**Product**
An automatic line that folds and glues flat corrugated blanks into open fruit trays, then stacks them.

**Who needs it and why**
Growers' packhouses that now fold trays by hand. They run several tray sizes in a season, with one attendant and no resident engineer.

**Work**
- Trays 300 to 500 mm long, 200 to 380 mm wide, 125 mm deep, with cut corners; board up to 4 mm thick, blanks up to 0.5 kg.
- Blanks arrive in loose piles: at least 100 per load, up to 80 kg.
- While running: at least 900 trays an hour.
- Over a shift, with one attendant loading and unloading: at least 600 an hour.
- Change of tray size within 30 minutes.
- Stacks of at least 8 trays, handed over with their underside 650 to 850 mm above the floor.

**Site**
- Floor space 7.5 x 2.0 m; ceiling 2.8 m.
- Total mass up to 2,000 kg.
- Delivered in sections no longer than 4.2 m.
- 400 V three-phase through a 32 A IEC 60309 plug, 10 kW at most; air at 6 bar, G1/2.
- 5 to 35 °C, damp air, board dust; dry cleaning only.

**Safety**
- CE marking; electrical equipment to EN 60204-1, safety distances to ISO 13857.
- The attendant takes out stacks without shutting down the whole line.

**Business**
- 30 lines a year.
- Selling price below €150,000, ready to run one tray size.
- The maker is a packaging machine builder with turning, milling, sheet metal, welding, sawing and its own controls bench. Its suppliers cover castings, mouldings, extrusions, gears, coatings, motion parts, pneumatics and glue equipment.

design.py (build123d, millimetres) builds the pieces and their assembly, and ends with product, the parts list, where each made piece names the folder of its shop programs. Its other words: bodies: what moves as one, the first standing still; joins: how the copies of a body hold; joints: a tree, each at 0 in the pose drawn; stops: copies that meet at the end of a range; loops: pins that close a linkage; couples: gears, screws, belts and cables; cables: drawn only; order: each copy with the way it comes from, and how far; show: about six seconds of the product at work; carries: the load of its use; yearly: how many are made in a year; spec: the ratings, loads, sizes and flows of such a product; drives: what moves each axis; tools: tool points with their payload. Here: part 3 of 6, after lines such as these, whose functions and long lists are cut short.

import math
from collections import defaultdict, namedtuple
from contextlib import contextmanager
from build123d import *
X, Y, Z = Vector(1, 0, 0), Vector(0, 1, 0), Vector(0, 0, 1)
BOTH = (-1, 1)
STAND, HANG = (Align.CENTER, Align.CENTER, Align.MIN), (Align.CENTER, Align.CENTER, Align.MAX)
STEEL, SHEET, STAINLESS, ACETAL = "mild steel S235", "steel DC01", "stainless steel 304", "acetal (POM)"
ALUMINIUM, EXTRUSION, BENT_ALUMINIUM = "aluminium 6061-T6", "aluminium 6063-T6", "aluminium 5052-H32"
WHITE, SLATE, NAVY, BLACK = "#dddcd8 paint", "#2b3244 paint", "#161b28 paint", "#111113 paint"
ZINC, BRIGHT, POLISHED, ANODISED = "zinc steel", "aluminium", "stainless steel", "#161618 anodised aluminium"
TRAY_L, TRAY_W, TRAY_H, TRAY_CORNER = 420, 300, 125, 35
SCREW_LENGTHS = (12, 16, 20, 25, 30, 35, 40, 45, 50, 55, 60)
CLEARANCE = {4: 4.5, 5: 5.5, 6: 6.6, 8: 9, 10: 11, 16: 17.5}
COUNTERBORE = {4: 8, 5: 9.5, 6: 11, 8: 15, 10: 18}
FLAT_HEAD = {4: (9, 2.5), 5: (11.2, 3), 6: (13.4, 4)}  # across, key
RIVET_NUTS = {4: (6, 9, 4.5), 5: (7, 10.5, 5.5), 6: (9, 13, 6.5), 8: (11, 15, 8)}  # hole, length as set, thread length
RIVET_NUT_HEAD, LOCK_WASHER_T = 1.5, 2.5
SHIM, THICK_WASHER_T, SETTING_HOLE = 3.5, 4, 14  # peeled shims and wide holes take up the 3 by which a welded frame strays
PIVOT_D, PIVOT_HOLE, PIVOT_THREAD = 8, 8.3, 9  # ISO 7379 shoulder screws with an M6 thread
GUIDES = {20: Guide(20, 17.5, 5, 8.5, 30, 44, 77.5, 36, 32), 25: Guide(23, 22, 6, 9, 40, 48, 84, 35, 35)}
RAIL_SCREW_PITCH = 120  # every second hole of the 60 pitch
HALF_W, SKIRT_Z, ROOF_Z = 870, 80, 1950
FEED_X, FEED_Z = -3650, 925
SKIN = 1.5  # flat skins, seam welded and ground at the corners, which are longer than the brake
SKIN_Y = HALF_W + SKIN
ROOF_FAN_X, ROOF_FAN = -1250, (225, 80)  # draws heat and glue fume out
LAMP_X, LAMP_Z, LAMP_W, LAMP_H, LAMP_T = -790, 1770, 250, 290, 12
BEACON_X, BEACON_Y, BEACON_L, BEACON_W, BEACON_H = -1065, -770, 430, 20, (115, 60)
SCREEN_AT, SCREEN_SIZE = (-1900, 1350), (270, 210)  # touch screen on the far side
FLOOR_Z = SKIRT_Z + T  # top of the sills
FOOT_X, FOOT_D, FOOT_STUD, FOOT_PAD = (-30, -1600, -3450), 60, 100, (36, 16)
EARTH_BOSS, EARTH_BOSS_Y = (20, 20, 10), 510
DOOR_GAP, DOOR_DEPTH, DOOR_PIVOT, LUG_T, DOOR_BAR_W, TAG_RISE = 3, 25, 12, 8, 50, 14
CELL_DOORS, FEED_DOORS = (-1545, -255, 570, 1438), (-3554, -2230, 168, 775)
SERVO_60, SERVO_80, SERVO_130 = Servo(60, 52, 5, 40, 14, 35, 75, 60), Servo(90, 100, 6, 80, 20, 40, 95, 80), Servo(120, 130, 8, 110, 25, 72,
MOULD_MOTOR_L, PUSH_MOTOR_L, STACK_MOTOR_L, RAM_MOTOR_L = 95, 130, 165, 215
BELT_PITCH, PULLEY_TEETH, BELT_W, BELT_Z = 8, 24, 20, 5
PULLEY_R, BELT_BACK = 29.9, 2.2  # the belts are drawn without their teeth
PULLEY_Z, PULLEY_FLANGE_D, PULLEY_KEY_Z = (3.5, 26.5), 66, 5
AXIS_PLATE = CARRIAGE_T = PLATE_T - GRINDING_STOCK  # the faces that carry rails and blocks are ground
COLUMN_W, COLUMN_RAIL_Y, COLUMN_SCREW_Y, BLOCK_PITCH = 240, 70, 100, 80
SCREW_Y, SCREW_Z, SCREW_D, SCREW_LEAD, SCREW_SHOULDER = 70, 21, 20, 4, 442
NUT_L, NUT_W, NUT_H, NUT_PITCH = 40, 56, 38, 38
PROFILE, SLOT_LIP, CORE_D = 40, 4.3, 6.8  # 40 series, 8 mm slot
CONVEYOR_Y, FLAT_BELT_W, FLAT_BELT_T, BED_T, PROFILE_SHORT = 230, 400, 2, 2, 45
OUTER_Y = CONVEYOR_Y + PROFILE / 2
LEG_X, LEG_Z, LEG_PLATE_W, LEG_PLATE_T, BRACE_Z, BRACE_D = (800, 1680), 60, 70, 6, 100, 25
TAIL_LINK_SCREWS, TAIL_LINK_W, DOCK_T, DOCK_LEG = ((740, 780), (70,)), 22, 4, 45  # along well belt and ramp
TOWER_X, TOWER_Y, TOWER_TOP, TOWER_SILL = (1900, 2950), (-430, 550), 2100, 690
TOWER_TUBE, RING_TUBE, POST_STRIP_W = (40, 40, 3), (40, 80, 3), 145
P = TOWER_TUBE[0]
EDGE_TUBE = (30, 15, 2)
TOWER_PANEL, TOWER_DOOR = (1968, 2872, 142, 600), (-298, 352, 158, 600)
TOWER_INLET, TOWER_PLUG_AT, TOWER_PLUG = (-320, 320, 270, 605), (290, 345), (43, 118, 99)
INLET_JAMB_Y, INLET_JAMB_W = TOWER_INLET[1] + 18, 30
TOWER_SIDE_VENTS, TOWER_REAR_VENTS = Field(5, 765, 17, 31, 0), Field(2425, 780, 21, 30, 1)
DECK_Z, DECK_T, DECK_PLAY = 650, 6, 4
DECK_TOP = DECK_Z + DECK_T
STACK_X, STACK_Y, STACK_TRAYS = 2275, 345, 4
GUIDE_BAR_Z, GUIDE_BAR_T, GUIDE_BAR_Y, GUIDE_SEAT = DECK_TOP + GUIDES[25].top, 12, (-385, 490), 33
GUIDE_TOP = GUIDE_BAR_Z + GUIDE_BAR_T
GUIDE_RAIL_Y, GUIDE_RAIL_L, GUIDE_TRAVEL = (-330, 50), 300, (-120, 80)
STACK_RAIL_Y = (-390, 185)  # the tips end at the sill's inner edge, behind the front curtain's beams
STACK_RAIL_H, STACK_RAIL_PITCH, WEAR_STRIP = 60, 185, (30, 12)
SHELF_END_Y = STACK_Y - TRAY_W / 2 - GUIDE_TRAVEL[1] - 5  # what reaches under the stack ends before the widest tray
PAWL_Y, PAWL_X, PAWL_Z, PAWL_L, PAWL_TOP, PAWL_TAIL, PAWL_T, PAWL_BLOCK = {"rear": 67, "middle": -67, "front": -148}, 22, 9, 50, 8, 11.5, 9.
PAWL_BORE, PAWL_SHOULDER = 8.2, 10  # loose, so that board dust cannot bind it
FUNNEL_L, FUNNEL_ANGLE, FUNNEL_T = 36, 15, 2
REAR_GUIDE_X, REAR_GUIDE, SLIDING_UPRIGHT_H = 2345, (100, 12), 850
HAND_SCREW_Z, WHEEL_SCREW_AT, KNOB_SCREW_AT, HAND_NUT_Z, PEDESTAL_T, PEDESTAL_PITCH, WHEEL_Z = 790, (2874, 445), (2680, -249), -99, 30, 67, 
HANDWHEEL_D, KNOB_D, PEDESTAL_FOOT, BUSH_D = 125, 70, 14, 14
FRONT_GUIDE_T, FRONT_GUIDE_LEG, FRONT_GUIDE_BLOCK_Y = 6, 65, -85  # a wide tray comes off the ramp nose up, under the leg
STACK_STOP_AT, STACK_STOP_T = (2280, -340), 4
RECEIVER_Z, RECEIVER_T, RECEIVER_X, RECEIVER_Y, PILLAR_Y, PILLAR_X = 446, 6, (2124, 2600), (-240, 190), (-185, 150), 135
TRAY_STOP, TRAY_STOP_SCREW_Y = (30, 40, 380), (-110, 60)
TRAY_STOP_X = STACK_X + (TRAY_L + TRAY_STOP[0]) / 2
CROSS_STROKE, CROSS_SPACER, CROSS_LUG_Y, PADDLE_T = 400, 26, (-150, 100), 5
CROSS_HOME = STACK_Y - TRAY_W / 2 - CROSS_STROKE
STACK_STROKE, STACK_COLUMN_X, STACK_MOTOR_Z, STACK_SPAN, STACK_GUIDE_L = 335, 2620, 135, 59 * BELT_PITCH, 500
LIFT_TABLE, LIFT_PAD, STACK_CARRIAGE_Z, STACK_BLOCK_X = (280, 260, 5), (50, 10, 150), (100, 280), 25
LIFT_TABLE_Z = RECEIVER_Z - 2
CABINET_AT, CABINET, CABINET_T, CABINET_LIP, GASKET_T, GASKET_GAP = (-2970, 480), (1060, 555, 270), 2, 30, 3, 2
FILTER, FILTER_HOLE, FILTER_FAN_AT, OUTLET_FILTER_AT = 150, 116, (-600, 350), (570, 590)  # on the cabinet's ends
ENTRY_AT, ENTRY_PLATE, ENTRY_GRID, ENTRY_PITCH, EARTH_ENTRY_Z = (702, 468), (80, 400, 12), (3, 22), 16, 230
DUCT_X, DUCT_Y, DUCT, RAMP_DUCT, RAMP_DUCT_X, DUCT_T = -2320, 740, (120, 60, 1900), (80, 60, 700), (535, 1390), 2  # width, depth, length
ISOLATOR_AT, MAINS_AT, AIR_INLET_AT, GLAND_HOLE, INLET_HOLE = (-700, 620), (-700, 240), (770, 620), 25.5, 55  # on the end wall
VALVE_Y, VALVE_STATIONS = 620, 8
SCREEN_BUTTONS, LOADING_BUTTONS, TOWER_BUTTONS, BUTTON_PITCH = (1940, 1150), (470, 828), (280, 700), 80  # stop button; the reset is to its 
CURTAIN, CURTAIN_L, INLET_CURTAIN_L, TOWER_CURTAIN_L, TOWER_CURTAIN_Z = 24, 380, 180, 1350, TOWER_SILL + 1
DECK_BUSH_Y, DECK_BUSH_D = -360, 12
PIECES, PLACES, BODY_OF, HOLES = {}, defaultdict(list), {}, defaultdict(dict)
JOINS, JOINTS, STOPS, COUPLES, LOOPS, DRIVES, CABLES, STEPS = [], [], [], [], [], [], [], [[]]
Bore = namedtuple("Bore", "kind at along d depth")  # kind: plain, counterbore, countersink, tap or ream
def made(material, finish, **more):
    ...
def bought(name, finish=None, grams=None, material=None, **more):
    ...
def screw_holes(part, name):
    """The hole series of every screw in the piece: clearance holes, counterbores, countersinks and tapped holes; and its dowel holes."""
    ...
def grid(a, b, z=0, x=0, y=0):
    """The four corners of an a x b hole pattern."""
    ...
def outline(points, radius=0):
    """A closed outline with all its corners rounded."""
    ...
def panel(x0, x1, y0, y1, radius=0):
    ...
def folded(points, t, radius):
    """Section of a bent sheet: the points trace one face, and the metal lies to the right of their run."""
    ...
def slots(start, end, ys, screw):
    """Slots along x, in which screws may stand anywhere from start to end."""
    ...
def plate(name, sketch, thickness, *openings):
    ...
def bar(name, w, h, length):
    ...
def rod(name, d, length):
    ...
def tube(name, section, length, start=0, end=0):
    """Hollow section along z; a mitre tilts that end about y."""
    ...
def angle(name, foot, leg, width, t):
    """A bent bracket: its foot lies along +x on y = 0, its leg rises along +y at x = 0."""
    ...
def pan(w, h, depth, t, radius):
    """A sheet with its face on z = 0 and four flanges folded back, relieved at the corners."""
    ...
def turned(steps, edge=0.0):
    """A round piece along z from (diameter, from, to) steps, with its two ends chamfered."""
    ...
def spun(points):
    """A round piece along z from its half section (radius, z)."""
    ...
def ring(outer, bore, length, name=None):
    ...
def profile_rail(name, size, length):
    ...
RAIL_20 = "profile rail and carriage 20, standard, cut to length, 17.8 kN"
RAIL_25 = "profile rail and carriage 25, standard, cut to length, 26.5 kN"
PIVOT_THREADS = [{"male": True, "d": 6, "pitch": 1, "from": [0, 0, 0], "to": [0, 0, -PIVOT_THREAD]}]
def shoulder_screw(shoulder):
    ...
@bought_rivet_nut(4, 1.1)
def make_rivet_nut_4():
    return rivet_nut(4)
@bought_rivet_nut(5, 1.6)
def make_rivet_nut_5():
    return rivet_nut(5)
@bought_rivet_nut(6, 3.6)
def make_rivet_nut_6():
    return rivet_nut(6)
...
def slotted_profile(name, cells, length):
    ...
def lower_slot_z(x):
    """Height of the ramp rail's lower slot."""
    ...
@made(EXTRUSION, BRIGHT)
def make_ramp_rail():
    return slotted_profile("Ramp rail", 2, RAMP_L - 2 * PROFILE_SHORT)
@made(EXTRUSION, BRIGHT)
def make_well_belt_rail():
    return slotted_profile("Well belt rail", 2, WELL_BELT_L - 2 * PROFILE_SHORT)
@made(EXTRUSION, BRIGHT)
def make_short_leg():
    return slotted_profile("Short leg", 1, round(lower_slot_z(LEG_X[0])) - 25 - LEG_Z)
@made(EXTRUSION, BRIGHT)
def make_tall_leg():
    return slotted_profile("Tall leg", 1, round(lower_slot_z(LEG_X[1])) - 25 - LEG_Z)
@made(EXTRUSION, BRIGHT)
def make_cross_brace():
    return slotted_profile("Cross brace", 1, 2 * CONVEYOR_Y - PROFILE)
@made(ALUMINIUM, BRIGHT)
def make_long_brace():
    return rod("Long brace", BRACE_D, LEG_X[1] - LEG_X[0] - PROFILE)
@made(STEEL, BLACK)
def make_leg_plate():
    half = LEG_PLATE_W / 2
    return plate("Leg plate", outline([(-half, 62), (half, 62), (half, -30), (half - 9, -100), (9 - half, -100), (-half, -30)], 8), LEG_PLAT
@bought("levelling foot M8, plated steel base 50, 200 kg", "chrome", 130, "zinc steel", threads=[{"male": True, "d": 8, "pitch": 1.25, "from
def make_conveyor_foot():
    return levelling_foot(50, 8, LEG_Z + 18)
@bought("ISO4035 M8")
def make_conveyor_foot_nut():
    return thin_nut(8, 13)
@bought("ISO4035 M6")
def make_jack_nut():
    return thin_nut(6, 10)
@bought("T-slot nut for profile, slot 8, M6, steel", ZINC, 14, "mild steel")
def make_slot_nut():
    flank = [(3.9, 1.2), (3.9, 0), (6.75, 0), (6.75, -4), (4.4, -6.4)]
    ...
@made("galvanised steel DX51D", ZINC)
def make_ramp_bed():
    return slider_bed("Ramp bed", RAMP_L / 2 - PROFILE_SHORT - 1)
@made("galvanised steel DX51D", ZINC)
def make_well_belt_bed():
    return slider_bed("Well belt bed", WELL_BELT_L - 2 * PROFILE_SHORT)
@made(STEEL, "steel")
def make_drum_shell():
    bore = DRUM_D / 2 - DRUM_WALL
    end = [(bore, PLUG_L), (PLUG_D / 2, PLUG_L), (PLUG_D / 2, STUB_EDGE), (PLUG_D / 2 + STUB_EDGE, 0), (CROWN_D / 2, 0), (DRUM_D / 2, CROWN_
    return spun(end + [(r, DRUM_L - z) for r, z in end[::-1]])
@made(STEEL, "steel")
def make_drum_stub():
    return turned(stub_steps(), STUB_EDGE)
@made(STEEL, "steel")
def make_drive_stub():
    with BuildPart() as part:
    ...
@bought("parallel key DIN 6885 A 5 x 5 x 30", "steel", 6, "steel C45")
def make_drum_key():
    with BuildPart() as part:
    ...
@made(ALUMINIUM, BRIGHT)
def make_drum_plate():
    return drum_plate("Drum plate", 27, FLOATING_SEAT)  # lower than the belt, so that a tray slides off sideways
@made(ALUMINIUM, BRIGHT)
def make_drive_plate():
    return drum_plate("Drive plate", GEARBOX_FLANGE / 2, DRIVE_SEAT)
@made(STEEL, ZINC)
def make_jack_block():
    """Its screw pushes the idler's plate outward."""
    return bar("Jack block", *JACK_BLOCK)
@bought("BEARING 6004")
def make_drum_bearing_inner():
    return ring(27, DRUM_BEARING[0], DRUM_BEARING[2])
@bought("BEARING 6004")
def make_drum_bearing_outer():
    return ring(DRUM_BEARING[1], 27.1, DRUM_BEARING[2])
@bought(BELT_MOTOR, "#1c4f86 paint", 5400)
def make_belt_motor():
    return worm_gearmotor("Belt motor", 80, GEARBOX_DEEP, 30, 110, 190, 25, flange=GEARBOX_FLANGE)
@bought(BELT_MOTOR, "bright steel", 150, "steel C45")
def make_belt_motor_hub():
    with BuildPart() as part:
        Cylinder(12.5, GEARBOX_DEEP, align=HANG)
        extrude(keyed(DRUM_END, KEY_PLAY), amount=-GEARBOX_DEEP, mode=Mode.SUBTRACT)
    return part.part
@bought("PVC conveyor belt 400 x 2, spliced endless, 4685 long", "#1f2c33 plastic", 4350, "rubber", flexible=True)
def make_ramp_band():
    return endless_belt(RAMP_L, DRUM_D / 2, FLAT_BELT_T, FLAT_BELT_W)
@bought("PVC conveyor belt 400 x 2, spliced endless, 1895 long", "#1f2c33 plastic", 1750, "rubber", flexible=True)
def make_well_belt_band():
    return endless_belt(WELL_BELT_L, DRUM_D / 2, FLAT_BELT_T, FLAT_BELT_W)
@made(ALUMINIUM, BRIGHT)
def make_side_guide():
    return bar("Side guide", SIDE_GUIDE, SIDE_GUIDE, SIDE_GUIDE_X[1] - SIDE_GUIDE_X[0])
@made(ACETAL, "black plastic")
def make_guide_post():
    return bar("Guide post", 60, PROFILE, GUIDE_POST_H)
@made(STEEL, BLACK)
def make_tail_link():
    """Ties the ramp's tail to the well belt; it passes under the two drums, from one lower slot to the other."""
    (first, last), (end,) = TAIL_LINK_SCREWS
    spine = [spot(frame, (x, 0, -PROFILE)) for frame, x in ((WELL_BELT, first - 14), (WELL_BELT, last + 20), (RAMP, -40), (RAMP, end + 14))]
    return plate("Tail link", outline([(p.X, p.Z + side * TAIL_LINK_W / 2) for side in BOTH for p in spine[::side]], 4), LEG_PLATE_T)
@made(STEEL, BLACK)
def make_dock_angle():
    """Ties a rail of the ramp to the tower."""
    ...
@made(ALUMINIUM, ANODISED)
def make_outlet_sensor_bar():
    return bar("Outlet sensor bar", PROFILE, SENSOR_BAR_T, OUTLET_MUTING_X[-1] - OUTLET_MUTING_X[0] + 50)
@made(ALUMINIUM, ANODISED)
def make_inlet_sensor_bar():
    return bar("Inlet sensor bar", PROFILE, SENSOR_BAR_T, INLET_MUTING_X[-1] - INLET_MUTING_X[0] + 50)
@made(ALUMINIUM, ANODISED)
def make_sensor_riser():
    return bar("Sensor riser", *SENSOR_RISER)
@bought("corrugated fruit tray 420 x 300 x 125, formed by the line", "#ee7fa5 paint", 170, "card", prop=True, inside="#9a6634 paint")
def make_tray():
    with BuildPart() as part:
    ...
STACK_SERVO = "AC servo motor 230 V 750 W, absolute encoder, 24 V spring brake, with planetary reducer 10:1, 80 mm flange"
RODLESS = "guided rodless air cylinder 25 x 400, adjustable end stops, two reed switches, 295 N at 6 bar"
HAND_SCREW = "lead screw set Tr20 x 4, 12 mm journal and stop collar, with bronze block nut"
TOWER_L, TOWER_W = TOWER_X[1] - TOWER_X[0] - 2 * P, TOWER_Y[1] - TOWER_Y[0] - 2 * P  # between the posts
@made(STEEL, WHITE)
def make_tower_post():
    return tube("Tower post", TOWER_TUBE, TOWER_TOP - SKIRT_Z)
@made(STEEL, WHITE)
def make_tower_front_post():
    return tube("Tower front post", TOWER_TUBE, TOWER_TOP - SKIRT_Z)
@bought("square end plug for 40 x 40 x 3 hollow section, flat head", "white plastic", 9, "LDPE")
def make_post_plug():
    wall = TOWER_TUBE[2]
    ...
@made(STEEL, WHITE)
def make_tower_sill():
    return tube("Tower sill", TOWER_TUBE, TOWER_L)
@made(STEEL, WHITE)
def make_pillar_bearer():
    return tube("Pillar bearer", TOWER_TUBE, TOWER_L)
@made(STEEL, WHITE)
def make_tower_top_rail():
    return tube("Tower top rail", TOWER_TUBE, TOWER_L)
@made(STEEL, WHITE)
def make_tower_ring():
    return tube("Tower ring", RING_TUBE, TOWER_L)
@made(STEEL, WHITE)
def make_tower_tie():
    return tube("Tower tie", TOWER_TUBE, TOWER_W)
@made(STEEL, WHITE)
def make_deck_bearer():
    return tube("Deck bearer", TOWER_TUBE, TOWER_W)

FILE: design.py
@made(STEEL, WHITE)
def make_column_stub():
    return tube("Column stub", TOWER_TUBE, TOWER_X[1] - P - STACK_COLUMN_X - AXIS_PLATE - SHIM)


@made(STEEL, WHITE)
def make_column_post():
    return tube("Column post", TOWER_TUBE, DECK_Z - SKIRT_Z - 2 * P)


@made(SHEET, WHITE)
def make_tower_left_wall():
    return skin("Tower left wall", panel(*TOWER_Y, SKIRT_Z, TOWER_TOP), [(*TOWER_INLET, 10)], vents(TOWER_SIDE_VENTS), [(-y, z, d) for y, z, d in button_holes(TOWER_BUTTONS)])


@made(SHEET, WHITE)
def make_tower_right_wall():
    return skin("Tower right wall", panel(*TOWER_Y, SKIRT_Z, TOWER_TOP), [TOWER_DOOR], vents(TOWER_SIDE_VENTS), [(WHEEL_SCREW_AT[1], HAND_SCREW_Z, 16)])


@made(SHEET, WHITE)
def make_tower_rear_wall():
    half = TOWER_L / 2 + P + SKIN
    return skin("Tower rear wall", panel(-half, half, SKIRT_Z, TOWER_TOP), perforation=vents(TOWER_REAR_VENTS, 0))


@made(SHEET, WHITE)
def make_tower_apron():
    half, x = TOWER_L / 2 + P + SKIN, sum(TOWER_X) / 2
    return skin("Tower apron", panel(-half, half, SKIRT_Z, TOWER_SILL), [(TOWER_PANEL[0] - x, TOWER_PANEL[1] - x, *TOWER_PANEL[2:])])


@made(SHEET, WHITE)
def make_post_strip():
    return skin("Post strip", panel(0, POST_STRIP_W, 1, TOWER_TOP - TOWER_SILL))  # welded on, being longer than the brake


@made(STEEL, WHITE)
def make_edge_tube():
    """Backs the strip's free edge, and gives the opening a jamb."""
    return tube("Edge tube", EDGE_TUBE, TOWER_TOP - TOWER_SILL)


@made(STEEL, WHITE)
def make_edge_tie():
    return tube("Edge tie", EDGE_TUBE, POST_STRIP_W - P - EDGE_TUBE[0])


@made(STEEL, WHITE)
def make_wall_rim():
    return tube("Wall rim", EDGE_TUBE, TOWER_W)


@made(STEEL, WHITE)
def make_inlet_jamb():
    return bar("Inlet jamb", LUG_T, INLET_JAMB_W, DECK_Z - SKIRT_Z - 2 * P)  # takes the pull of the docked ramp


@made(STEEL, WHITE)
def make_inlet_guard():
    """Shuts the inlet round the ramp, up to the lowest beam of the curtain, and carries the tower's socket."""
    slot, (y, z) = round(lower_slot_z(TOWER_X[0])), TOWER_PLUG_AT
    wide, top, inner = TOWER_INLET[1] + 32, TOWER_INLET[3] - INLET_CURTAIN_L, CONVEYOR_Y - PROFILE / 2 - 2
    half = [(wide, TOWER_INLET[2] - 20), (wide, top), (OUTER_Y + 14, top), (OUTER_Y + 14, slot + 57), (OUTER_Y + 2, slot + 57), (OUTER_Y + 2, slot - 23), (inner, slot - 23), (inner, slot + 2)]
    return plate("Inlet guard", outline(half + [(-u, v) for u, v in half[::-1]], 2), DOCK_T, panel(y - 18, y + 18, z - 56, z + 56, 2))


@made(STEEL, WHITE)
def make_panel_bar():
    return door_bar("Panel bar", TOWER_PANEL)


@made(STEEL, WHITE)
def make_tower_door_bar():
    return door_bar("Tower door bar", TOWER_DOOR)


@made(SHEET, NAVY)
def make_tower_panel():
    return door("Tower panel", TOWER_PANEL)


@made(SHEET, NAVY)
def make_tower_door():
    return door("Tower door", TOWER_DOOR)


@made(STEEL, BLACK)
def make_deck():
    """Drawn about the stack's middle; it is open to the rear where the trays rise."""
    (x0, x1), (y0, y1) = (x - STACK_X for x in TOWER_X), (y - STACK_Y for y in TOWER_Y)
    with BuildPart() as part:
        with BuildSketch():
            add(panel(x0 + DECK_PLAY, x1 - DECK_PLAY, y0 + P + 2, y1 - P - 2, 5))
            add(panel(-TRAY_L / 2 - 12, TRAY_L / 2 + 115, -TRAY_W / 2 - 110, y1, 10), mode=Mode.SUBTRACT)
        extrude(amount=DECK_T)
        screw_holes(part, "Deck")
    return part.part


@made(STEEL, ZINC)
def make_stack_column():
    return plate("Stack column", panel(-52, STACK_SPAN + 38, -COLUMN_W / 2, COLUMN_W / 2, 6), AXIS_PLATE, pilot_hole())


@bought(RAIL_20, "ground steel", 1100, "bearing steel")
def make_stack_lift_rail():
    return profile_rail("Stack lift rail", 20, STACK_GUIDE_L)


@bought(STACK_SERVO, "#26282b paint", 6000)
def make_stack_motor():
    return servo_case("Stack motor", SERVO_80, STACK_MOTOR_L)


@bought(STACK_SERVO, "bright steel", 175, "steel C45")
def make_stack_output():
    return output_shaft("Stack output", SERVO_80.shaft, SERVO_80.shaft_l, PULLEY_KEY_Z)


@bought("timing belt HTD 8M, 20 wide, endless, 1136 long", "black rubber", 110, "rubber", flexible=True)
def make_stack_belt():
    return endless_belt(STACK_SPAN, PULLEY_R, BELT_BACK, BELT_W)


@made(STEEL, ZINC)
def make_stack_carriage():
    return plate("Stack carriage", panel(-98, 98, 0, STACK_CARRIAGE_Z[1] - STACK_CARRIAGE_Z[0], 6), CARRIAGE_T)


@made(STEEL, ZINC)
def make_lift_arm():
    """Cranked, so that it stays under the deck when the table is up."""
    reach, top = STACK_COLUMN_X - GUIDES[20].top - CARRIAGE_T - STACK_X, LIFT_TABLE_Z - LIFT_TABLE[2] - LIFT_PAD[1] - STACK_CARRIAGE_Z[0]
    return plate("Lift arm", outline([(reach, 30), (reach, 170), (70, 170), (40, 200), (70, top), (-70, top), (-30, 130)]), 10)


@made(STEEL, ZINC)
def make_lift_pad():
    return bar("Lift pad", *LIFT_PAD)


@made(STEEL, ZINC)
def make_lift_table():
    return plate("Lift table", panel(-LIFT_TABLE[0] / 2, LIFT_TABLE[0] / 2, -LIFT_TABLE[1] / 2, LIFT_TABLE[1] / 2, 20), LIFT_TABLE[2])


@made(ALUMINIUM, BRIGHT)
def make_pillar():
    return rod("Pillar", BRACE_D, RECEIVER_Z - RECEIVER_T - SKIRT_Z - P)


@made(ALUMINIUM, BRIGHT)
def make_receiving_table():
    """The paddle's neck runs in the gap; the stop is set along the slots."""
    gap = panel(STACK_X - 18, STACK_X + 18, RECEIVER_Y[0] + 20, RECEIVER_Y[1] + 10, 4)
    return plate("Receiving table", panel(*RECEIVER_X, *RECEIVER_Y, 6), RECEIVER_T, gap, slots(*(TRAY_STOP_X + travel for travel in GUIDE_TRAVEL), TRAY_STOP_SCREW_Y, 6))


@made(ALUMINIUM, BRIGHT)
def make_tray_stop():
    return bar("Tray stop", *TRAY_STOP)


@made(ALUMINIUM, BRIGHT)
def make_cylinder_spacer():
    return ring(16, 6, CROSS_SPACER)


@bought(RODLESS, BRIGHT, 1700, "aluminium")
def make_cross_cylinder():
    with BuildPart() as part:
        extrude(panel(-20, 20, -100, CROSS_STROKE + 100), amount=-40)
        for y in (-70, CROSS_STROKE + 70):
            extrude(panel(-20, 20, y - 30, y + 30), amount=8)  # end caps with cushions
        for y in CROSS_LUG_Y:
            extrude(panel(-60, 60, y - CROSS_HOME + 25, y - CROSS_HOME + 55), amount=-8)
        screw_holes(part, "Cross cylinder")
    return part.part


@bought(RODLESS, "grey steel", 350, "aluminium")
def make_cross_slider():
    with BuildPart() as part:
        with Locations((0, 0, 0.05)):
            Box(40, 79.8, 12.95, align=STAND)
        screw_holes(part, "Cross slider")
    return part.part


@made(STAINLESS, POLISHED)
def make_paddle():
    neck = CROSS_SPACER - 13 + RECEIVER_T + 4
    with BuildPart() as part:
        add(angle("Paddle", 75, neck + 70, 32, PADDLE_T))
        extrude(Plane.YZ * panel(neck, neck + 80, -140, 140, 8), amount=PADDLE_T, dir=X)
    return part.part


def guide_bar(name, outrigger):
    """x runs outward from the stack's side."""
    (front, rear), y = GUIDE_BAR_Y, WHEEL_SCREW_AT[1]
    arm = [(62, y - 70), (outrigger, y - 25), (outrigger, y + 25)] if outrigger else []
    edge = [(-38, front), (62, front), *arm, (62, rear), (4, rear), (4, SHELF_END_Y), (-38, SHELF_END_Y)]
    with BuildPart() as part:
        extrude(outline(edge, 3), amount=GUIDE_BAR_T / 2, both=True)
        screw_holes(part, name)
    return part.part


@made(STEEL, BLACK)
def make_fixed_guide_bar():
    return guide_bar("Fixed guide bar", 0)


@made(STEEL, BLACK)
def make_sliding_guide_bar():
    return guide_bar("Sliding guide bar", WHEEL_SCREW_AT[0] + HAND_NUT_Z + NUT_L / 2 - 1 - STACK_X - TRAY_L / 2)


@made(STAINLESS, POLISHED)
def make_funnel():
    """Leads the rising tray's rim onto the upright."""
    lean = math.radians(FUNNEL_ANGLE)
    with BuildPart() as part:
        extrude(folded([(FUNNEL_L * math.sin(lean), -FUNNEL_L * math.cos(lean)), (0, 0), (PROFILE, 0)], FUNNEL_T, 2.5), amount=PROFILE, both=True)
        screw_holes(part, "Funnel")
    return part.part


@made(ALUMINIUM, BRIGHT)
def make_bar_spacer():
    return ring(30, 10, GUIDES[25].top)


@bought(RAIL_25, "ground steel", 960, "bearing steel")
def make_side_guide_rail():
    return profile_rail("Side guide rail", 25, GUIDE_RAIL_L)

@bought(RAIL_20, "ground steel", 660, "bearing steel")
def make_front_guide_rail():
    return profile_rail("Front guide rail", 20, GUIDE_RAIL_L)


@made(STAINLESS, POLISHED)
def make_stack_rail():
    half = (STACK_RAIL_Y[1] - STACK_RAIL_Y[0]) / 2
    with BuildPart() as part:
        add(angle("Stack rail", 43, STACK_RAIL_H, 2 * half, 3))
        for end in BOTH:
            extrude(Plane.YZ * outline([(15, end * half), (STACK_RAIL_H, end * half), (STACK_RAIL_H, end * (half - 35))]), amount=3, dir=X, mode=Mode.SUBTRACT)
            extrude(Plane.YZ * panel(0, 9, end * (SHELF_END_Y - sum(STACK_RAIL_Y) / 2), end * half), amount=43, dir=X, mode=Mode.SUBTRACT)  # a wide tray rises past the foot
    return part.part


@made(ACETAL, "white plastic")
def make_wear_strip():
    return bar("Wear strip", *WEAR_STRIP, SHELF_END_Y - STACK_RAIL_Y[0])


@made(EXTRUSION, BRIGHT)
def make_fixed_upright():
    return slotted_profile("Fixed upright", 2, TOWER_TOP - GUIDE_TOP)


@made(EXTRUSION, ANODISED)
def make_sliding_upright():
    return slotted_profile("Sliding upright", 2, SLIDING_UPRIGHT_H)


def slide_strip(name, length):
    flank = [(3, 18), (0, 18), (0, 4), (-SLOT_LIP, 4), (-SLOT_LIP, 6), (-SLOT_LIP - 2, 6)]
    return plate(name, outline(flank + [(x, -y) for x, y in flank[::-1]]), length)


@bought("slide strip for profile, slot 8, black PE, 36 x 3, 1392 long", "black plastic", 190, "HDPE")
def make_fixed_upright_strip():
    return slide_strip("Fixed upright strip", TOWER_TOP - GUIDE_TOP)


@bought("slide strip for profile, slot 8, black PE, 36 x 3, 850 long", "black plastic", 120, "HDPE")
def make_sliding_upright_strip():
    return slide_strip("Sliding upright strip", SLIDING_UPRIGHT_H)


@made(STEEL, ZINC)
def make_pawl_block():
    return bar("Pawl block", *PAWL_BLOCK)


@made("steel C45", "blackened steel")
def make_pawl():
    """Rests on its heel; a rising tray swings it up, and it falls back under the tray by its weight."""
    edge = [(-PAWL_L, PAWL_TOP), (PAWL_TAIL, PAWL_TOP), (8, -3), (3, -8), (-10, -PAWL_Z), (-18, -PAWL_Z), (-PAWL_L, 3)]
    with BuildPart() as part:
        extrude(outline(edge), amount=PAWL_T / 2, both=True)
        Hole(PAWL_BORE / 2)
    return part.part


@bought("pivot screw with a ground shoulder of 8 x 10, M6, 12.9", "blackened steel", 11, "alloy steel 12.9", threads=PIVOT_THREADS)
def make_pawl_pin():
    return shoulder_screw(PAWL_SHOULDER)


@made(ALUMINIUM, "#d4d4d2 paint")
def make_rear_guide():
    """Reaches down to the lift table, where it stops the tray that the paddle brings."""
    return bar("Rear guide", *REAR_GUIDE, TOWER_TOP - RECEIVER_Z)


@made(BENT_ALUMINIUM, ANODISED)
def make_front_guide():
    """Squares the rising tray below the stack; its arm passes under the right rail to the screw."""
    reach, nut, block = KNOB_SCREW_AT[0] - STACK_X, *(STACK_Y - TRAY_W / 2 - 1 - y for y in (KNOB_SCREW_AT[1] - HAND_NUT_Z, FRONT_GUIDE_BLOCK_Y))
    with BuildPart() as part:
        extrude(folded([(nut + 19, 0), (0, 0), (0, FRONT_GUIDE_LEG)], FRONT_GUIDE_T, 9), amount=40, both=True)
        arm = [(nut + 19, 0), (nut + 19, reach + 32), (block - 30, reach + 32), (block - 30, reach - 32), (nut - 35, reach - 32), (nut - 35, 0)]
        extrude(Plane.XZ * outline(arm), amount=FRONT_GUIDE_T, dir=Y)
        screw_holes(part, "Front guide")
    return part.part


@made(STEEL, WHITE)
def make_stack_stop():
    with BuildPart() as part:
        add(angle("Stack stop", 40, 95, 80, STACK_STOP_T))
        fillet(part.edges().filter_by(Axis.X).group_by(Axis.Y)[-1], 12)
    return part.part


@made(ALUMINIUM, ANODISED)
def make_pedestal():
    foot = DECK_TOP - HAND_SCREW_Z
    with BuildPart() as part:
        flank = [(46, foot), (46, foot + PEDESTAL_FOOT), (21, foot + PEDESTAL_FOOT), (18, 20)]
        extrude(outline(flank + [(-x, y) for x, y in flank[::-1]], 6.5), amount=PEDESTAL_T)
        Hole(BUSH_D / 2)
        screw_holes(part, "Pedestal")
    return part.part


@bought("flanged plain bush 12 x 14 x 12, flange 20, plastic", "grey plastic", 1, "acetal (POM)")
def make_pedestal_bush():
    return spun([(6.02, 1), (9.9, 1), (9.9, 0), (BUSH_D / 2 + 0.03, 0), (BUSH_D / 2 + 0.03, -11), (6.02, -11)])


@bought(HAND_SCREW, "bright steel", 680, "steel C45")
def make_hand_screw():
    end = HAND_NUT_Z - NUT_L / 2 + GUIDE_TRAVEL[0]
    return turned([(26, end - 12, end), (SCREW_D, end, 0), (11.98, 0, WHEEL_Z + 22)], 0.5)


@bought(HAND_SCREW, "bronze", 600, "phosphor bronze")
def make_hand_screw_nut():
    return block_nut("Hand screw nut")


@made(ALUMINIUM, ANODISED)
def make_side_riser():
    return bar("Side riser", 60, 30, HAND_SCREW_Z - NUT_H / 2 - GUIDE_TOP)


@made(ALUMINIUM, ANODISED)
def make_front_riser():
    return bar("Front riser", 60, 30, HAND_SCREW_Z - NUT_H / 2 - DECK_TOP - GUIDES[20].top - FRONT_GUIDE_T)


@bought("shaft collar DIN 705 A 12", ZINC, 25, "mild steel")
def make_shaft_collar():
    return ring(22, 12, 12, "Shaft collar")


@bought("dished handwheel 125 with handle, bore 12, black", "black plastic", 380, "aluminium")
def make_handwheel():
    r = HANDWHEEL_D / 2
    with BuildPart() as part:
        add(spun([(6, 0), (16, 0), (16, 14), (r - 8, 20), (r, 22), (r, 34), (r - 12, 34), (r - 16, 26), (6, 24)]))
        with Locations((0, 7 - r, 34)):
            add(spun([(0, 0), (5, 0), (6, 12), (10, 50), (8, 62), (0, 64)]))
        screw_holes(part, "Handwheel")
    return part.part


@bought("disc handwheel 70, bore 12, polished aluminium", "white plastic", 110, "aluminium")
def make_guide_knob():
    r = KNOB_D / 2
    with BuildPart() as part:
        add(spun([(6, 0), (16, 0), (16, 14), (r - 3, 16), (r, 20), (r, 28), (r - 4, 32), (r - 11, 32), (r - 16, 24), (6, 24)]))
        screw_holes(part, "Guide knob")
    return part.part


# ---- Controls


def male_thread(d, length):
    return [{"male": True, "d": d, "pitch": 1.5, "from": [0, 0, 0], "to": [0, 0, -length]}]


def female_thread(d, length):
    return [{"male": False, "d": d, "pitch": 1.5, "from": [0, 0, 0], "to": [0, 0, -length]}]


def panel_unit(name, w, h, depth):
    """A cased unit with a mounting tab above and below, and a terminal block on its face."""
    with BuildPart() as part:
        Box(w, h + 28, 3, align=STAND)
        Box(w, h, depth - 10, align=STAND)
        Box(0.7 * w, 0.7 * h, depth, align=STAND)
        screw_holes(part, name)
    return part.part


UNITS = {"Ram drive": (90, 180, 170), "Belt axis drive": (70, 170, 160), "Mould drive": (45, 160, 140), "Inverter": (68, 130, 130),
         "Breaker": (72, 85, 75), "Branch breakers": (144, 85, 75), "Mains filter": (60, 130, 85), "Contactor": (55, 90, 100), "Power supply": (63, 125, 115),
         "Drive breakers": (216, 85, 75), "Fuse module": (72, 90, 80), "Safety relay": (45, 100, 120), "Motion controller": (330, 100, 90), "Terminal strip": (700, 50, 50)}  # width, height, depth


@made(SHEET, WHITE)
def make_cabinet():
    """Back, top and floor of the closed control cabinet; the lid seals on its lips."""
    w, h, depth = CABINET
    half = [(h / 2, 0), (h / 2, -depth), (h / 2 - CABINET_LIP, -depth)]
    with BuildPart() as part:
        extrude(Plane.YZ * folded([(-y, z) for y, z in half[::-1]] + half, CABINET_T, 2.5), amount=w / 2, both=True)
        screw_holes(part, "Cabinet")
    return part.part


def cabinet_end(side):
    return panel(side * CABINET_AT[1], side * (CABINET_AT[1] + CABINET[2]), FLOOR_Z, FLOOR_Z + CABINET[1], 2.5 + CABINET_T)


@made(SHEET, WHITE)
def make_cabinet_fan_wall():
    return skin("Cabinet fan wall", cabinet_end(-1), cutouts=[(*FILTER_FAN_AT, FILTER_HOLE), (*ISOLATOR_AT, GLAND_HOLE), (-EARTH_BOSS_Y, EARTH_ENTRY_Z, DECK_BUSH_D)])


@made(SHEET, WHITE)
def make_cabinet_entry_wall():
    (y, z), (w, h) = ENTRY_AT, (count * ENTRY_PITCH / 2 for count in ENTRY_GRID)
    return skin("Cabinet entry wall", cabinet_end(1), [(y - w, y + w, z - h, z + h, 3)], cutouts=[(*OUTLET_FILTER_AT, FILTER_HOLE)])


@made(SHEET, WHITE)
def make_cabinet_lid():
    """Comes off only with a key (EN 60204-1)."""
    with BuildPart() as part:
        add(pan(CABINET[0] + 20, CABINET[1], 15, SKIN, SKIN))
        screw_holes(part, "Cabinet lid")
    return part.part


@bought("self-adhesive EPDM foam sealing strip 25 x 3, cut to a frame", "black rubber", 35, "foam")
def make_lid_gasket():
    w, h = CABINET[0] / 2 + 7, CABINET[1] / 2 - 3
    return plate("Lid gasket", panel(-w, w, -h, h), GASKET_T, panel(25 - w, w - 25, 25 - h, h - 25))


@bought("membrane cable entry plate IP65, 66 ways, with strain relief", "grey plastic", 260, "PA6")
def make_cable_entry():
    return bar("Cable entry", *ENTRY_PLATE)


@bought("cable gland M25, for cable 11 to 17", "grey plastic", 20, "PA6", threads=male_thread(25, 12))
def make_mains_gland():
    return spun([(7.1, -12), (12.5, -12), (12.5, 0), (16, 0), (16, 20), (11, 27), (7.1, 27)])


def filter_housing(name, depth):
    """A louvred housing with its filter mat, outside the wall z = 0."""
    with BuildPart() as part:
        extrude(panel(-FILTER / 2, FILTER / 2, -FILTER / 2, FILTER / 2, 6), amount=depth)
        Cylinder(FILTER_HOLE / 2, depth - 3, align=STAND, mode=Mode.SUBTRACT)
        extrude(Pos(0, 0, depth) * grille(110, 112), amount=-4, mode=Mode.SUBTRACT)
        screw_holes(part, name)
    return part.part


@bought("filter fan 24 V 12 W, 100 m3/h, IP54", "grey plastic", 700)
def make_filter_fan():
    return filter_housing("Filter fan", 65)


@bought("outlet filter 150 x 150, IP54", "grey plastic", 150, "ABS")
def make_outlet_filter():
    return filter_housing("Outlet filter", 24)


@bought("axial fan 225 x 80, 24 V 36 W, 600 m3/h", "black plastic", 1500)
def make_roof_fan():
    side, depth = ROOF_FAN
    with BuildPart() as part:
        extrude(panel(-side / 2, side / 2, -side / 2, side / 2, 10), amount=depth)
        Hole(side / 2 - 6)
        Cylinder(45, depth, align=STAND)
        with Locations((0, 0, depth / 2)), PolarLocations(74, 5):
            Box(70, 50, 2, rotation=(40, 0, 0))
        screw_holes(part, "Roof fan")
    return part.part


@bought("servo drive 400 V 1.5 kW, 16 A peak, EtherCAT, safe stop 1 and safe torque off, brake output", "#303236 plastic", 2100)
def make_ram_drive():
    return panel_unit("Ram drive", *UNITS["Ram drive"])


@bought("servo drive 230 V 750 W, 17 A peak, EtherCAT, safe stop 1 and safe torque off, brake output", "#303236 plastic", 1500)
def make_belt_axis_drive():
    return panel_unit("Belt axis drive", *UNITS["Belt axis drive"])


@bought("servo drive 230 V 200 W, 6 A peak, EtherCAT, safe stop 1 and safe torque off", "#303236 plastic", 900)
def make_mould_drive():
    return panel_unit("Mould drive", *UNITS["Mould drive"])


@bought("frequency inverter 400 V 0.4 kW, 1.5 A, safe torque off, brake relay", "#55585c plastic", 900)
def make_inverter():
    return panel_unit("Inverter", *UNITS["Inverter"])


@bought("circuit breaker (fuse) 400 V C25, 4-pole", "white plastic", 480)
def make_breaker():
    return panel_unit("Breaker", *UNITS["Breaker"])


@bought("row of circuit breakers (fuses) 400 V: C16 and C6 3-pole, C4 2-pole", "white plastic", 960)
def make_branch_breakers():
    return panel_unit("Branch breakers", *UNITS["Branch breakers"])


@bought("row of circuit breakers (fuses) 400 V: C10 and C4 3-pole, two C10 and four C4 1-pole", "white plastic", 1440)
def make_drive_breakers():
    return panel_unit("Drive breakers", *UNITS["Drive breakers"])


@bought("electronic fuse 24 V, eight channels, set to 2 A and 4 A", "#3a3d42 plastic", 200)
def make_fuse_module():
    return panel_unit("Fuse module", *UNITS["Fuse module"])


@bought("mains filter 400 V 30 A, three-phase", ZINC, 1100)
def make_mains_filter():
    return panel_unit("Mains filter", *UNITS["Mains filter"])


@bought("safety contactor 400 V 25 A, coil 24 V, mirror contacts", "grey plastic", 520)
def make_contactor():
    return panel_unit("Contactor", *UNITS["Contactor"])


@bought("enclosed power supply 24 V 240 W, 10 A", BRIGHT, 1000)
def make_power_supply():
    return panel_unit("Power supply", *UNITS["Power supply"])


@bought("safety relay 24 V, two channels, instant and delayed outputs", "#e2c000 plastic", 300)
def make_safety_relay():
    return panel_unit("Safety relay", *UNITS["Safety relay"])


@bought("motion controller 24 V 20 W, EtherCAT, 64 inputs, 32 outputs", "#3a3d42 plastic", 1400)
def make_motion_controller():
    return panel_unit("Motion controller", *UNITS["Motion controller"])


@bought("terminal strip on 35 mm rail, 100 ways, with earth terminals", "#9a9a96 plastic", 1300)
def make_terminal_strip():
    return panel_unit("Terminal strip", *UNITS["Terminal strip"])


def duct(name, w, h, length, slotted=True):
    """Trunking along x, open toward z: slotted, or plain with a groove for its lid."""
    with BuildPart() as part:
        Box(length - 1, w, h, align=STAND)
        with Locations((0, 0, DUCT_T)):
            Box(length, w - 2 * DUCT_T, h, align=STAND, mode=Mode.SUBTRACT)
        if slotted:
            with Locations((0, 0, 15)), GridLocations(100, 0, length // 100, 1):
                Box(12, w, h, align=STAND, mode=Mode.SUBTRACT)
        else:
            with Locations((0, -w / 2, h - 6), (0, w / 2, h - 6)):
                Box(length, 1.2, 3, mode=Mode.SUBTRACT)
        screw_holes(part, name)
    return part.part


@bought("slotted cable duct 120 x 60, 1900 long", "grey plastic", 1180, "PVC")
def make_floor_duct():
    return duct("Floor duct", *DUCT)


@bought("cable trunking 80 x 60, 700 long", "black plastic", 380, "PVC")
def make_ramp_duct():
    return duct("Ramp duct", *RAMP_DUCT, slotted=False)


@bought("snap-on lid for trunking 80, 700 long", "black plastic", 140, "PVC", flexible=True)
def make_duct_lid():
    w, h, length = RAMP_DUCT
    half = [(w / 2 + 1.5, h + 1.5), (w / 2 + 1.5, h - 7), (w / 2, h - 7), (w / 2 - 0.5, h - 4.55), (w / 2, h - 4.55), (w / 2, h)]
    with BuildPart() as part:
        extrude(Plane.YZ * outline(half + [(-y, z) for y, z in half[::-1]]), amount=(length - 1) / 2, both=True)
    return part.part


TOWER_CONNECTOR = "heavy-duty modular connector size 24B, 400 V 16 A, keyed, with power, screened, signal and air modules, screw terminals: socket and plug"


@bought(TOWER_CONNECTOR, BRIGHT, 330)
def make_tower_socket():
    w, h, _ = TOWER_PLUG
    with BuildPart() as part:
        extrude(panel(-w / 2, w / 2, -70, 70, 4), amount=4)
        extrude(panel(-w / 2, w / 2, -h / 2, h / 2, 6), amount=29)
        screw_holes(part, "Tower socket")
    return part.part


@bought(TOWER_CONNECTOR, BRIGHT, 420)
def make_tower_plug():
    w, h, depth = TOWER_PLUG
    with BuildPart() as part:
        extrude(Pos(0, 0, 29) * panel(-w / 2, w / 2, -h / 2, h / 2, 6), amount=depth - 29)
        chamfer(part.faces().sort_by(Axis.Z)[-1].edges(), 3)
    return part.part


@bought("pneumatic valve island 24 V, eight 5/2 solenoid valves, a second pressure zone with its own dump valve, 24 inputs, vacuum ejector with check valve, filter and vacuum switch", "#c9ccd0 plastic", 2400)
def make_valve_island():
    with BuildPart() as part:
        Box(290, 50, 5, align=STAND)
        Box(250, 110, 35, align=STAND)
        with GridLocations(26, 0, VALVE_STATIONS + 1, 1):
            Box(22, 100, 70, align=STAND)
        screw_holes(part, "Valve island")
    return part.part


@bought("air service unit G1/2: filter, regulator 6 bar, pressure switch and 24 V dump valve", "#c9ccd0 plastic", 1900)
def make_air_unit():
    with BuildPart() as part:
        Box(240, 50, 5, align=STAND)
        Box(200, 60, 70, align=STAND)
        with Locations((-65, -70, 38), (0, 50, 38), (65, 50, 38)):
            Cylinder(22, 80, rotation=(90, 0, 0))  # bowl, knob, coil
        screw_holes(part, "Air unit")
    return part.part


def photoelectric(name, height):
    with BuildPart() as part:
        Box(44, 20, 4, align=STAND)
        Box(20, 20, height, align=STAND)
        with Locations((0, 10, height - 10)):
            Cylinder(7, 6, rotation=(90, 0, 0))
        screw_holes(part, name)
    return part.part


@bought("photoelectric sensor 24 V PNP, diffuse, 300 mm", "#1a1a1c plastic", 40)
def make_photocell():
    return photoelectric("Photocell", 36)


@bought("photoelectric muting sensor 24 V PNP, background suppression, 200 mm, M8 plug", "#1a1a1c plastic", 40)
def make_muting_sensor():
    return photoelectric("Muting sensor", 28)


def curtain(name, length):
    return plate(name, panel(0, CURTAIN, -CURTAIN / 2, CURTAIN / 2, 4), length)


@bought("safety light curtain 24 V, type 4, 180 long, with four-sensor muting; sender or receiver", BRIGHT, 250)
def make_inlet_curtain():
    return curtain("Inlet curtain", INLET_CURTAIN_L)


@bought("safety light curtain 24 V, type 4, 380 long, with two-sensor exit muting of its lower beams; sender or receiver", BRIGHT, 450)
def make_light_curtain():
    return curtain("Light curtain", CURTAIN_L)


@bought("safety light curtain 24 V, type 4, 1350 long; sender or receiver", BRIGHT, 1240)
def make_tower_curtain():
    return curtain("Tower curtain", TOWER_CURTAIN_L)


@bought("push-in cable grommet for a 12 hole, bore 6", "black rubber", 1, "rubber")
def make_grommet():
    return spun([(3, 2), (8, 2), (8, 0), (DECK_BUSH_D / 2 + 0.3, 0), (DECK_BUSH_D / 2 + 0.3, -8), (3, -8)])


@bought("emergency stop button 22 mm, 40 mm head, twist release", "#b3151b plastic", 45, threads=male_thread(22, 16))
def make_stop_button():
    return spun([(0, -16), (11, -16), (11, 0), (22, 0), (22, 2), (14, 4), (14, 22), (20, 24), (20, 34), (14, 40), (0, 42)])


@bought("reset push button 22 mm, flush", "black plastic", 20, threads=male_thread(22, 16))
def make_reset_button():
    return spun([(0, -16), (11, -16), (11, 0), (15, 0), (14, 9), (11, 9), (11, 11), (0, 11)])


@bought("isolator handle 22 mm, red, lockable", "#b3151b plastic", 70, threads=male_thread(22, 16))
def make_isolator_handle():
    with BuildPart() as part:
        add(turned([(22, -16, 0), (64, 0, 12)]))
        Box(16, 62, 34, align=STAND)
    return part.part


def switch_block(side, depth):
    with BuildPart() as part:
        Box(side, side, depth, align=HANG)
        Cylinder(11, 17, align=HANG, mode=Mode.SUBTRACT)
    return part.part


@bought("switch contact block, two poles, 24 V 6 A, with M22 collar", "grey plastic", 35, threads=female_thread(22, 17))
def make_contact_block():
    return switch_block(30, 45)


@bought("main switch 400 V 32 A, 4-pole, with M22 collar", "grey plastic", 190, threads=female_thread(22, 17))
def make_isolator():
    return switch_block(60, 100)


@bought("mains inlet socket IEC 60309, 230 V / 400 V 32 A, three phases, neutral and earth", "#b3151b plastic", 220, "PA6")
def make_mains_inlet():
    with BuildPart() as part:
        extrude(panel(-40, 40, -40, 40, 6), amount=8)
        add(turned([(INLET_HOLE - 1, -30, 0), (64, 0, 54)], 1))
        with Locations((0, 0, 8)):
            Cylinder(29, 46, align=STAND, mode=Mode.SUBTRACT)
            with PolarLocations(16, 5):
                Cylinder(3, 42, align=STAND)  # pins
        screw_holes(part, "Mains inlet")
    return part.part


@bought("earth stud M6 with ring lugs, toothed lock washer and nut", "brass", 14, "brass", threads=PIVOT_THREADS)
def make_earth_stud():
    with BuildPart() as part:
        add(turned([(6, -PIVOT_THREAD, 22), (13, 0, 1), (13, 7, 11)]))
        with BuildSketch():
            RegularPolygon(5, 6, major_radius=False)
        extrude(amount=16)
    return part.part


@bought("bulkhead air fitting G1/2, M25", "brass", 90, "brass", threads=male_thread(25, 12))
def make_air_inlet():
    return spun([(6, -12), (12.5, -12), (12.5, 0), (16, 0), (16, 20), (10.5, 20), (10.5, 5), (6, 5)])


@bought("lock nut M25 x 1.5", "brass", 15, "brass", threads=female_thread(25, 6))
def make_air_inlet_nut():
    with BuildPart() as part:
        with BuildSketch():
            RegularPolygon(16, 6, major_radius=False)
            Circle(12.5, mode=Mode.SUBTRACT)
        extrude(amount=-6)
    return part.part


@bought("gland lock nut M25 x 1.5", "grey plastic", 3, "PA6", threads=female_thread(25, 6))
def make_gland_nut():
    return make_air_inlet_nut()


@bought("touch screen 10 inch, 24 V 12 W", "#15161a plastic", 1300)
def make_touch_screen():
    w, h = SCREEN_SIZE
    with BuildPart() as part:
        extrude(panel(-w / 2, w / 2, -h / 2, h / 2, 8), amount=12)
        Box(w - 42, h - 42, 40, align=HANG)
        with Locations((0, 0, 12)):
            Box(w - 48, h - 50, 2, mode=Mode.SUBTRACT)
        screw_holes(part, "Touch screen")
    return part.part


@made("acrylic", "#0f2f7a plastic")
def make_status_lens():
    w, h = LAMP_W / 2, LAMP_H / 2
    with BuildPart() as part:
        with BuildSketch() as shield:
            add(outline([(-w, h), (w, h), (w - 12, -h), (12 - w, -h)]))
            fillet(shield.vertices().group_by(Axis.Y)[0], 45)
            fillet(shield.vertices().group_by(Axis.Y)[-1], 12)
        extrude(amount=LAMP_T)
    return part.part


@made("acrylic", "#2f7fd6 plastic")
def make_beacon_lens():
    rear, front = BEACON_H
    return plate("Beacon lens", outline([(-BEACON_L / 2, 0), (BEACON_L / 2, 0), (BEACON_L / 2, front), (-BEACON_L / 2, rear)], 6), BEACON_W)


@bought("LED module 24 V 3 W, self-adhesive", "white plastic", 20)
def make_lamp_module():
    return bar("Lamp module", 60, 36, 10)


# ==================== Layout ====================

# ---- Placing, fastening and moving

WORLD = Location()
STANDARDS = {"Cap": "ISO4762", "Button": "ISO7380", "Flat": "ISO10642", "Set": "ISO4026"}


def at(point, up=Z, along=None):
    """The place with the piece's z along up and its x along along."""
    return Location(Plane(point, x_dir=along if along is not None else Y if abs(up.X) > 0.9 else X, z_dir=up))


def upright(point, along):
    """The place of a piece drawn as a section: its x along along, its y up."""
    return at(point, along.cross(Z), along)


def spot(frame, point):
    return (frame * Pos(Vector(point))).position


def aim(frame, way):
    return spot(frame, way) - frame.position


def kind_of(copy):
    return copy.rpartition("-")[0]


def place_of(copy):
    return PLACES[kind_of(copy)][int(copy.rpartition("-")[2]) - 1]


def new_copy(name, place, body="frame"):
    PLACES[name].append(place)
    copy = f"{name}-{len(PLACES[name])}"
    BODY_OF[copy] = body
    return copy


def step(copies, come):
    """One step of the assembly. come: the move, or moves, from the place outward; a word for what is wound in place."""
    if isinstance(come, str):
        way_in = {"in_place": come}
    elif isinstance(come, list) and len(come) > 1:
        way_in = {"path": come}
    else:
        move = come[0] if isinstance(come, list) else come
        way_in = {"from": move.normalized(), "travel": round(move.length, 1)}
    STEPS[-1].append({"put": copies, **(way_in if STEPS[-1] else {})})


def put(name, place, come=Z * 100, body="frame", **joins):
    """Fits one copy; weld=, glue= or press= name the copies that it is joined to."""
    copy = new_copy(name, place, body)
    step([copy], come)
    JOINS.extend([copy, other, how] for how, others in joins.items() for other in others)
    return copy


def put_unit(parts, come):
    """Fits the parts (name, place, body) of one bought unit together."""
    copies = [new_copy(*part) for part in parts]
    step(copies, come)
    return copies


@contextmanager
def group(name, come):
    """What is put inside is built on the bench, and then fitted as one."""
    STEPS.append([])
    yield
    steps = STEPS.pop()
    STEPS[-1].append({"group": name, "steps": steps})
    step(["@" + name], come)


def drill(copy, kind, point, way, d, depth):
    back = place_of(copy).inverse()
    point, way = spot(back, point), aim(back, way)
    HOLES[kind_of(copy)][(kind, d, *(round(v, 2) + 0 for v in (*point, *way)))] = Bore(kind, point, way, d, depth)

def fasten(tops, base, points, way, d, length, grip, head="Cap", sunk=0, frame=WORLD, via=(), tapped=True):
    """Screws that enter at the points, pass along way through grip of the tops, and are threaded into base; via is their further way out."""
    name, way, screws = f"{head} screw M{d}x{length}", aim(frame, way), []
    PIECES[name] = {"bought": f"{STANDARDS[head]} M{d}x{length}"}
    for point in (spot(frame, p) for p in points):
        for top in tops:
            drill(top, "plain", point, way, CLEARANCE[d], grip)
        if sunk and tops:
            drill(tops[0], "counterbore", point, way, COUNTERBORE[d], sunk)
        if head == "Flat":
            drill(tops[0], "countersink", point, way, FLAT_HEAD[d][0], 0)
        if tapped:
            drill(base, "tap", point + way * grip, way, d, length + sunk - grip)
        screws.append(new_copy(name, Location(Plane(point + way * sunk, z_dir=-way)), BODY_OF[base]))
    step(screws, [-way * (length + sunk + 5), *via])


def brings(entry, copy):
    return copy in entry.get("put", ()) or any(brings(inner, copy) for inner in entry.get("steps", ()))


def fasten_in_wall(top, base, points, way, d, grip, head="Button", frame=WORLD, via=(), slotted=False, shims=False, washers=False):
    """Screws into a tube or sheet, in which rivet nuts are set before the top comes. The top may lie on shims, and be set under thick washers."""
    (hole, nut_l, _), inward, body = RIVET_NUTS[d], aim(frame, way), BODY_OF[base]
    under, over, seats = SHIM * shims, THICK_WASHER_T * washers, [spot(frame, point) for point in points]
    length = next(length for length in SCREW_LENGTHS if length >= over + grip + under + nut_l)

    def on_each_screw(name, depth, early):
        parts = [new_copy(name, Location(Plane(seat + inward * depth, z_dir=-inward)), body) for seat in seats]
        step(parts, [-inward * (grip + length + 5), *via])
        if early:
            STEPS[-1].insert(next(k for k, entry in enumerate(STEPS[-1]) if brings(entry, top)), STEPS[-1].pop())
        return parts

    for seat, nut in zip(seats, on_each_screw(f"Rivet nut {d}", grip + under, True)):
        drill(base, "plain", place_of(nut).position, inward, hole, nut_l / 2)
        drill(base, "countersink", place_of(nut).position, inward, hole + 2 * RIVET_NUT_HEAD, 0)
        JOINS.append([nut, base, "crimp"])  # it is upset behind the wall
        if not slotted:
            drill(top, "plain", seat, inward, SETTING_HOLE if washers else CLEARANCE[d], grip)
    if shims:
        on_each_screw("Shim", grip + under, True)
    if washers:
        on_each_screw("Thick washer", 0, False)
    fasten([top] * (head == "Flat"), base, [seat - inward * over for seat in seats], inward, d, length, over + grip + under, head, via=via, tapped=False)


def joint(name, kind, on, point, axis, limits=None, frame=WORLD, **more):
    """A hinge or slide; the body that it moves has its name."""
    JOINTS.append({"name": name, "type": kind, "on": on, "moves": name, "at": spot(frame, point), "axis": aim(frame, axis), **({"range": limits} if limits else {}), **more})


def drive(name, by, rated, peak, speed, **more):
    DRIVES.append({"joint": name, "by": by, "rated": round(rated, 1), "peak": round(peak, 1), "speed": speed, **more})


def fit_rail(name, size, length, frame, base, blocks, screw=16):
    """A profile rail along the frame's x, screwed to base, with a block at each (x, body)."""
    guide = GUIDES[size]
    rail, *carriages = put_unit([(name, frame, BODY_OF[base]), *((f"Rail block {size}", frame * Pos(x, 0, 0), body) for x, body in blocks)], aim(frame, Z * 50))
    count = (length - 20) // RAIL_SCREW_PITCH + 1
    points = [((k - (count - 1) / 2) * RAIL_SCREW_PITCH, 0, guide.h) for k in range(count)]

    def hidden(among, shift=0):
        return [p for p in among if any(abs(p[0] - x - shift) < guide.block_l / 2 + 7 for x, _ in blocks)]

    covered = hidden(points)
    for batch in filter(None, ([p for p in points if p not in covered], covered)):
        fasten([rail], base, batch, -Z, guide.screw, screw, guide.h, sunk=guide.sunk, frame=frame)
    if covered:  # the blocks are run aside for these
        shifts = [s for s in range(-length, length, 10) if all(abs(x + s) < (length - guide.block_l) / 2 for x, _ in blocks)]
        shift = min((s for s in shifts if not hidden(covered, s)), key=abs)
        STEPS[-1][-1]["aside"] = {carriage: aim(frame, X * shift) for carriage in carriages}
    return carriages


def fasten_on_block(top, block, length, grip, via=(), washers=False):
    guide = GUIDES[int(kind_of(block)[-2:])]
    if washers:
        seats = grid(guide.along, guide.across, guide.top + grip)
        step([new_copy("Lock washer", place_of(block) * Pos(seat), BODY_OF[block]) for seat in seats], [aim(place_of(block), Z * (length + 5)), *via])
        grip += LOCK_WASHER_T
    fasten([top], block, grid(guide.along, guide.across, guide.top + grip), -Z, guide.screw, length, grip, frame=place_of(block), via=via)


def copies(name, piece):
    return [place * piece for place in PLACES[name]]


# ---- Cell: the welded body, then its covers

NEAR_WALL, FAR_WALL = at((0, -SKIN_Y, 0), -Y, X), at((0, SKIN_Y, 0), Y, -X)  # on the outer face: x along, y up, z outward
FRONT_WALL, END_WALL = at((SKIN, 0, 0), X, Y), at((FEED_X - SKIN, 0, 0), -X, -Y)
FRAME = {}  # members that later stages screw into


def flipped(opening):
    return (-opening[1], -opening[0], *opening[2:])


DOUBLE_DOORS = [("near cell", NEAR_WALL, "Near skin-1", CELL_DOORS), ("far cell", FAR_WALL, "Far skin-1", flipped(CELL_DOORS)),
                ("near feed", NEAR_WALL, "Near skin-1", FEED_DOORS), ("far feed", FAR_WALL, "Far skin-1", flipped(FEED_DOORS))]


def pivot_x(opening, side):
    return opening[side > 0] - side * (DOOR_GAP + DOOR_PIVOT)


def weld_door_bars(name, wall, sheet, opening, edges=BOTH, width=DOOR_BAR_W):
    """Flat bars on edge behind a skin, along the bottom (-1) and the top (1) of an opening."""
    places = [at((opening[edge > 0], opening[2 + (edge > 0)] + edge * LUG_T / 2, -SKIN - width / 2), -X * edge, Z) for edge in edges]
    return [put(name, wall * place, aim(wall, -Z * 30), weld=[sheet]) for place in places]


def weld_foot_pad(member, x, y):
    drill(member, "plain", (x, y, SKIRT_Z), Z, CLEARANCE[16], 8)
    return put("Foot pad", at((x, y, SKIRT_Z - FOOT_PAD[1])), -Z * 30, weld=[member])


def fit_feet(pads):
    for pad in pads:
        under = place_of(pad).position
        drill(pad, "tap", under, Z, 16, FOOT_STUD - under.Z)
        with group(f"foot under {pad}", -Z * 40):
            put("Levelling foot", at((under.X, under.Y, 0)))
            put("Foot nut", at(under - Z * 8), Z * 50)
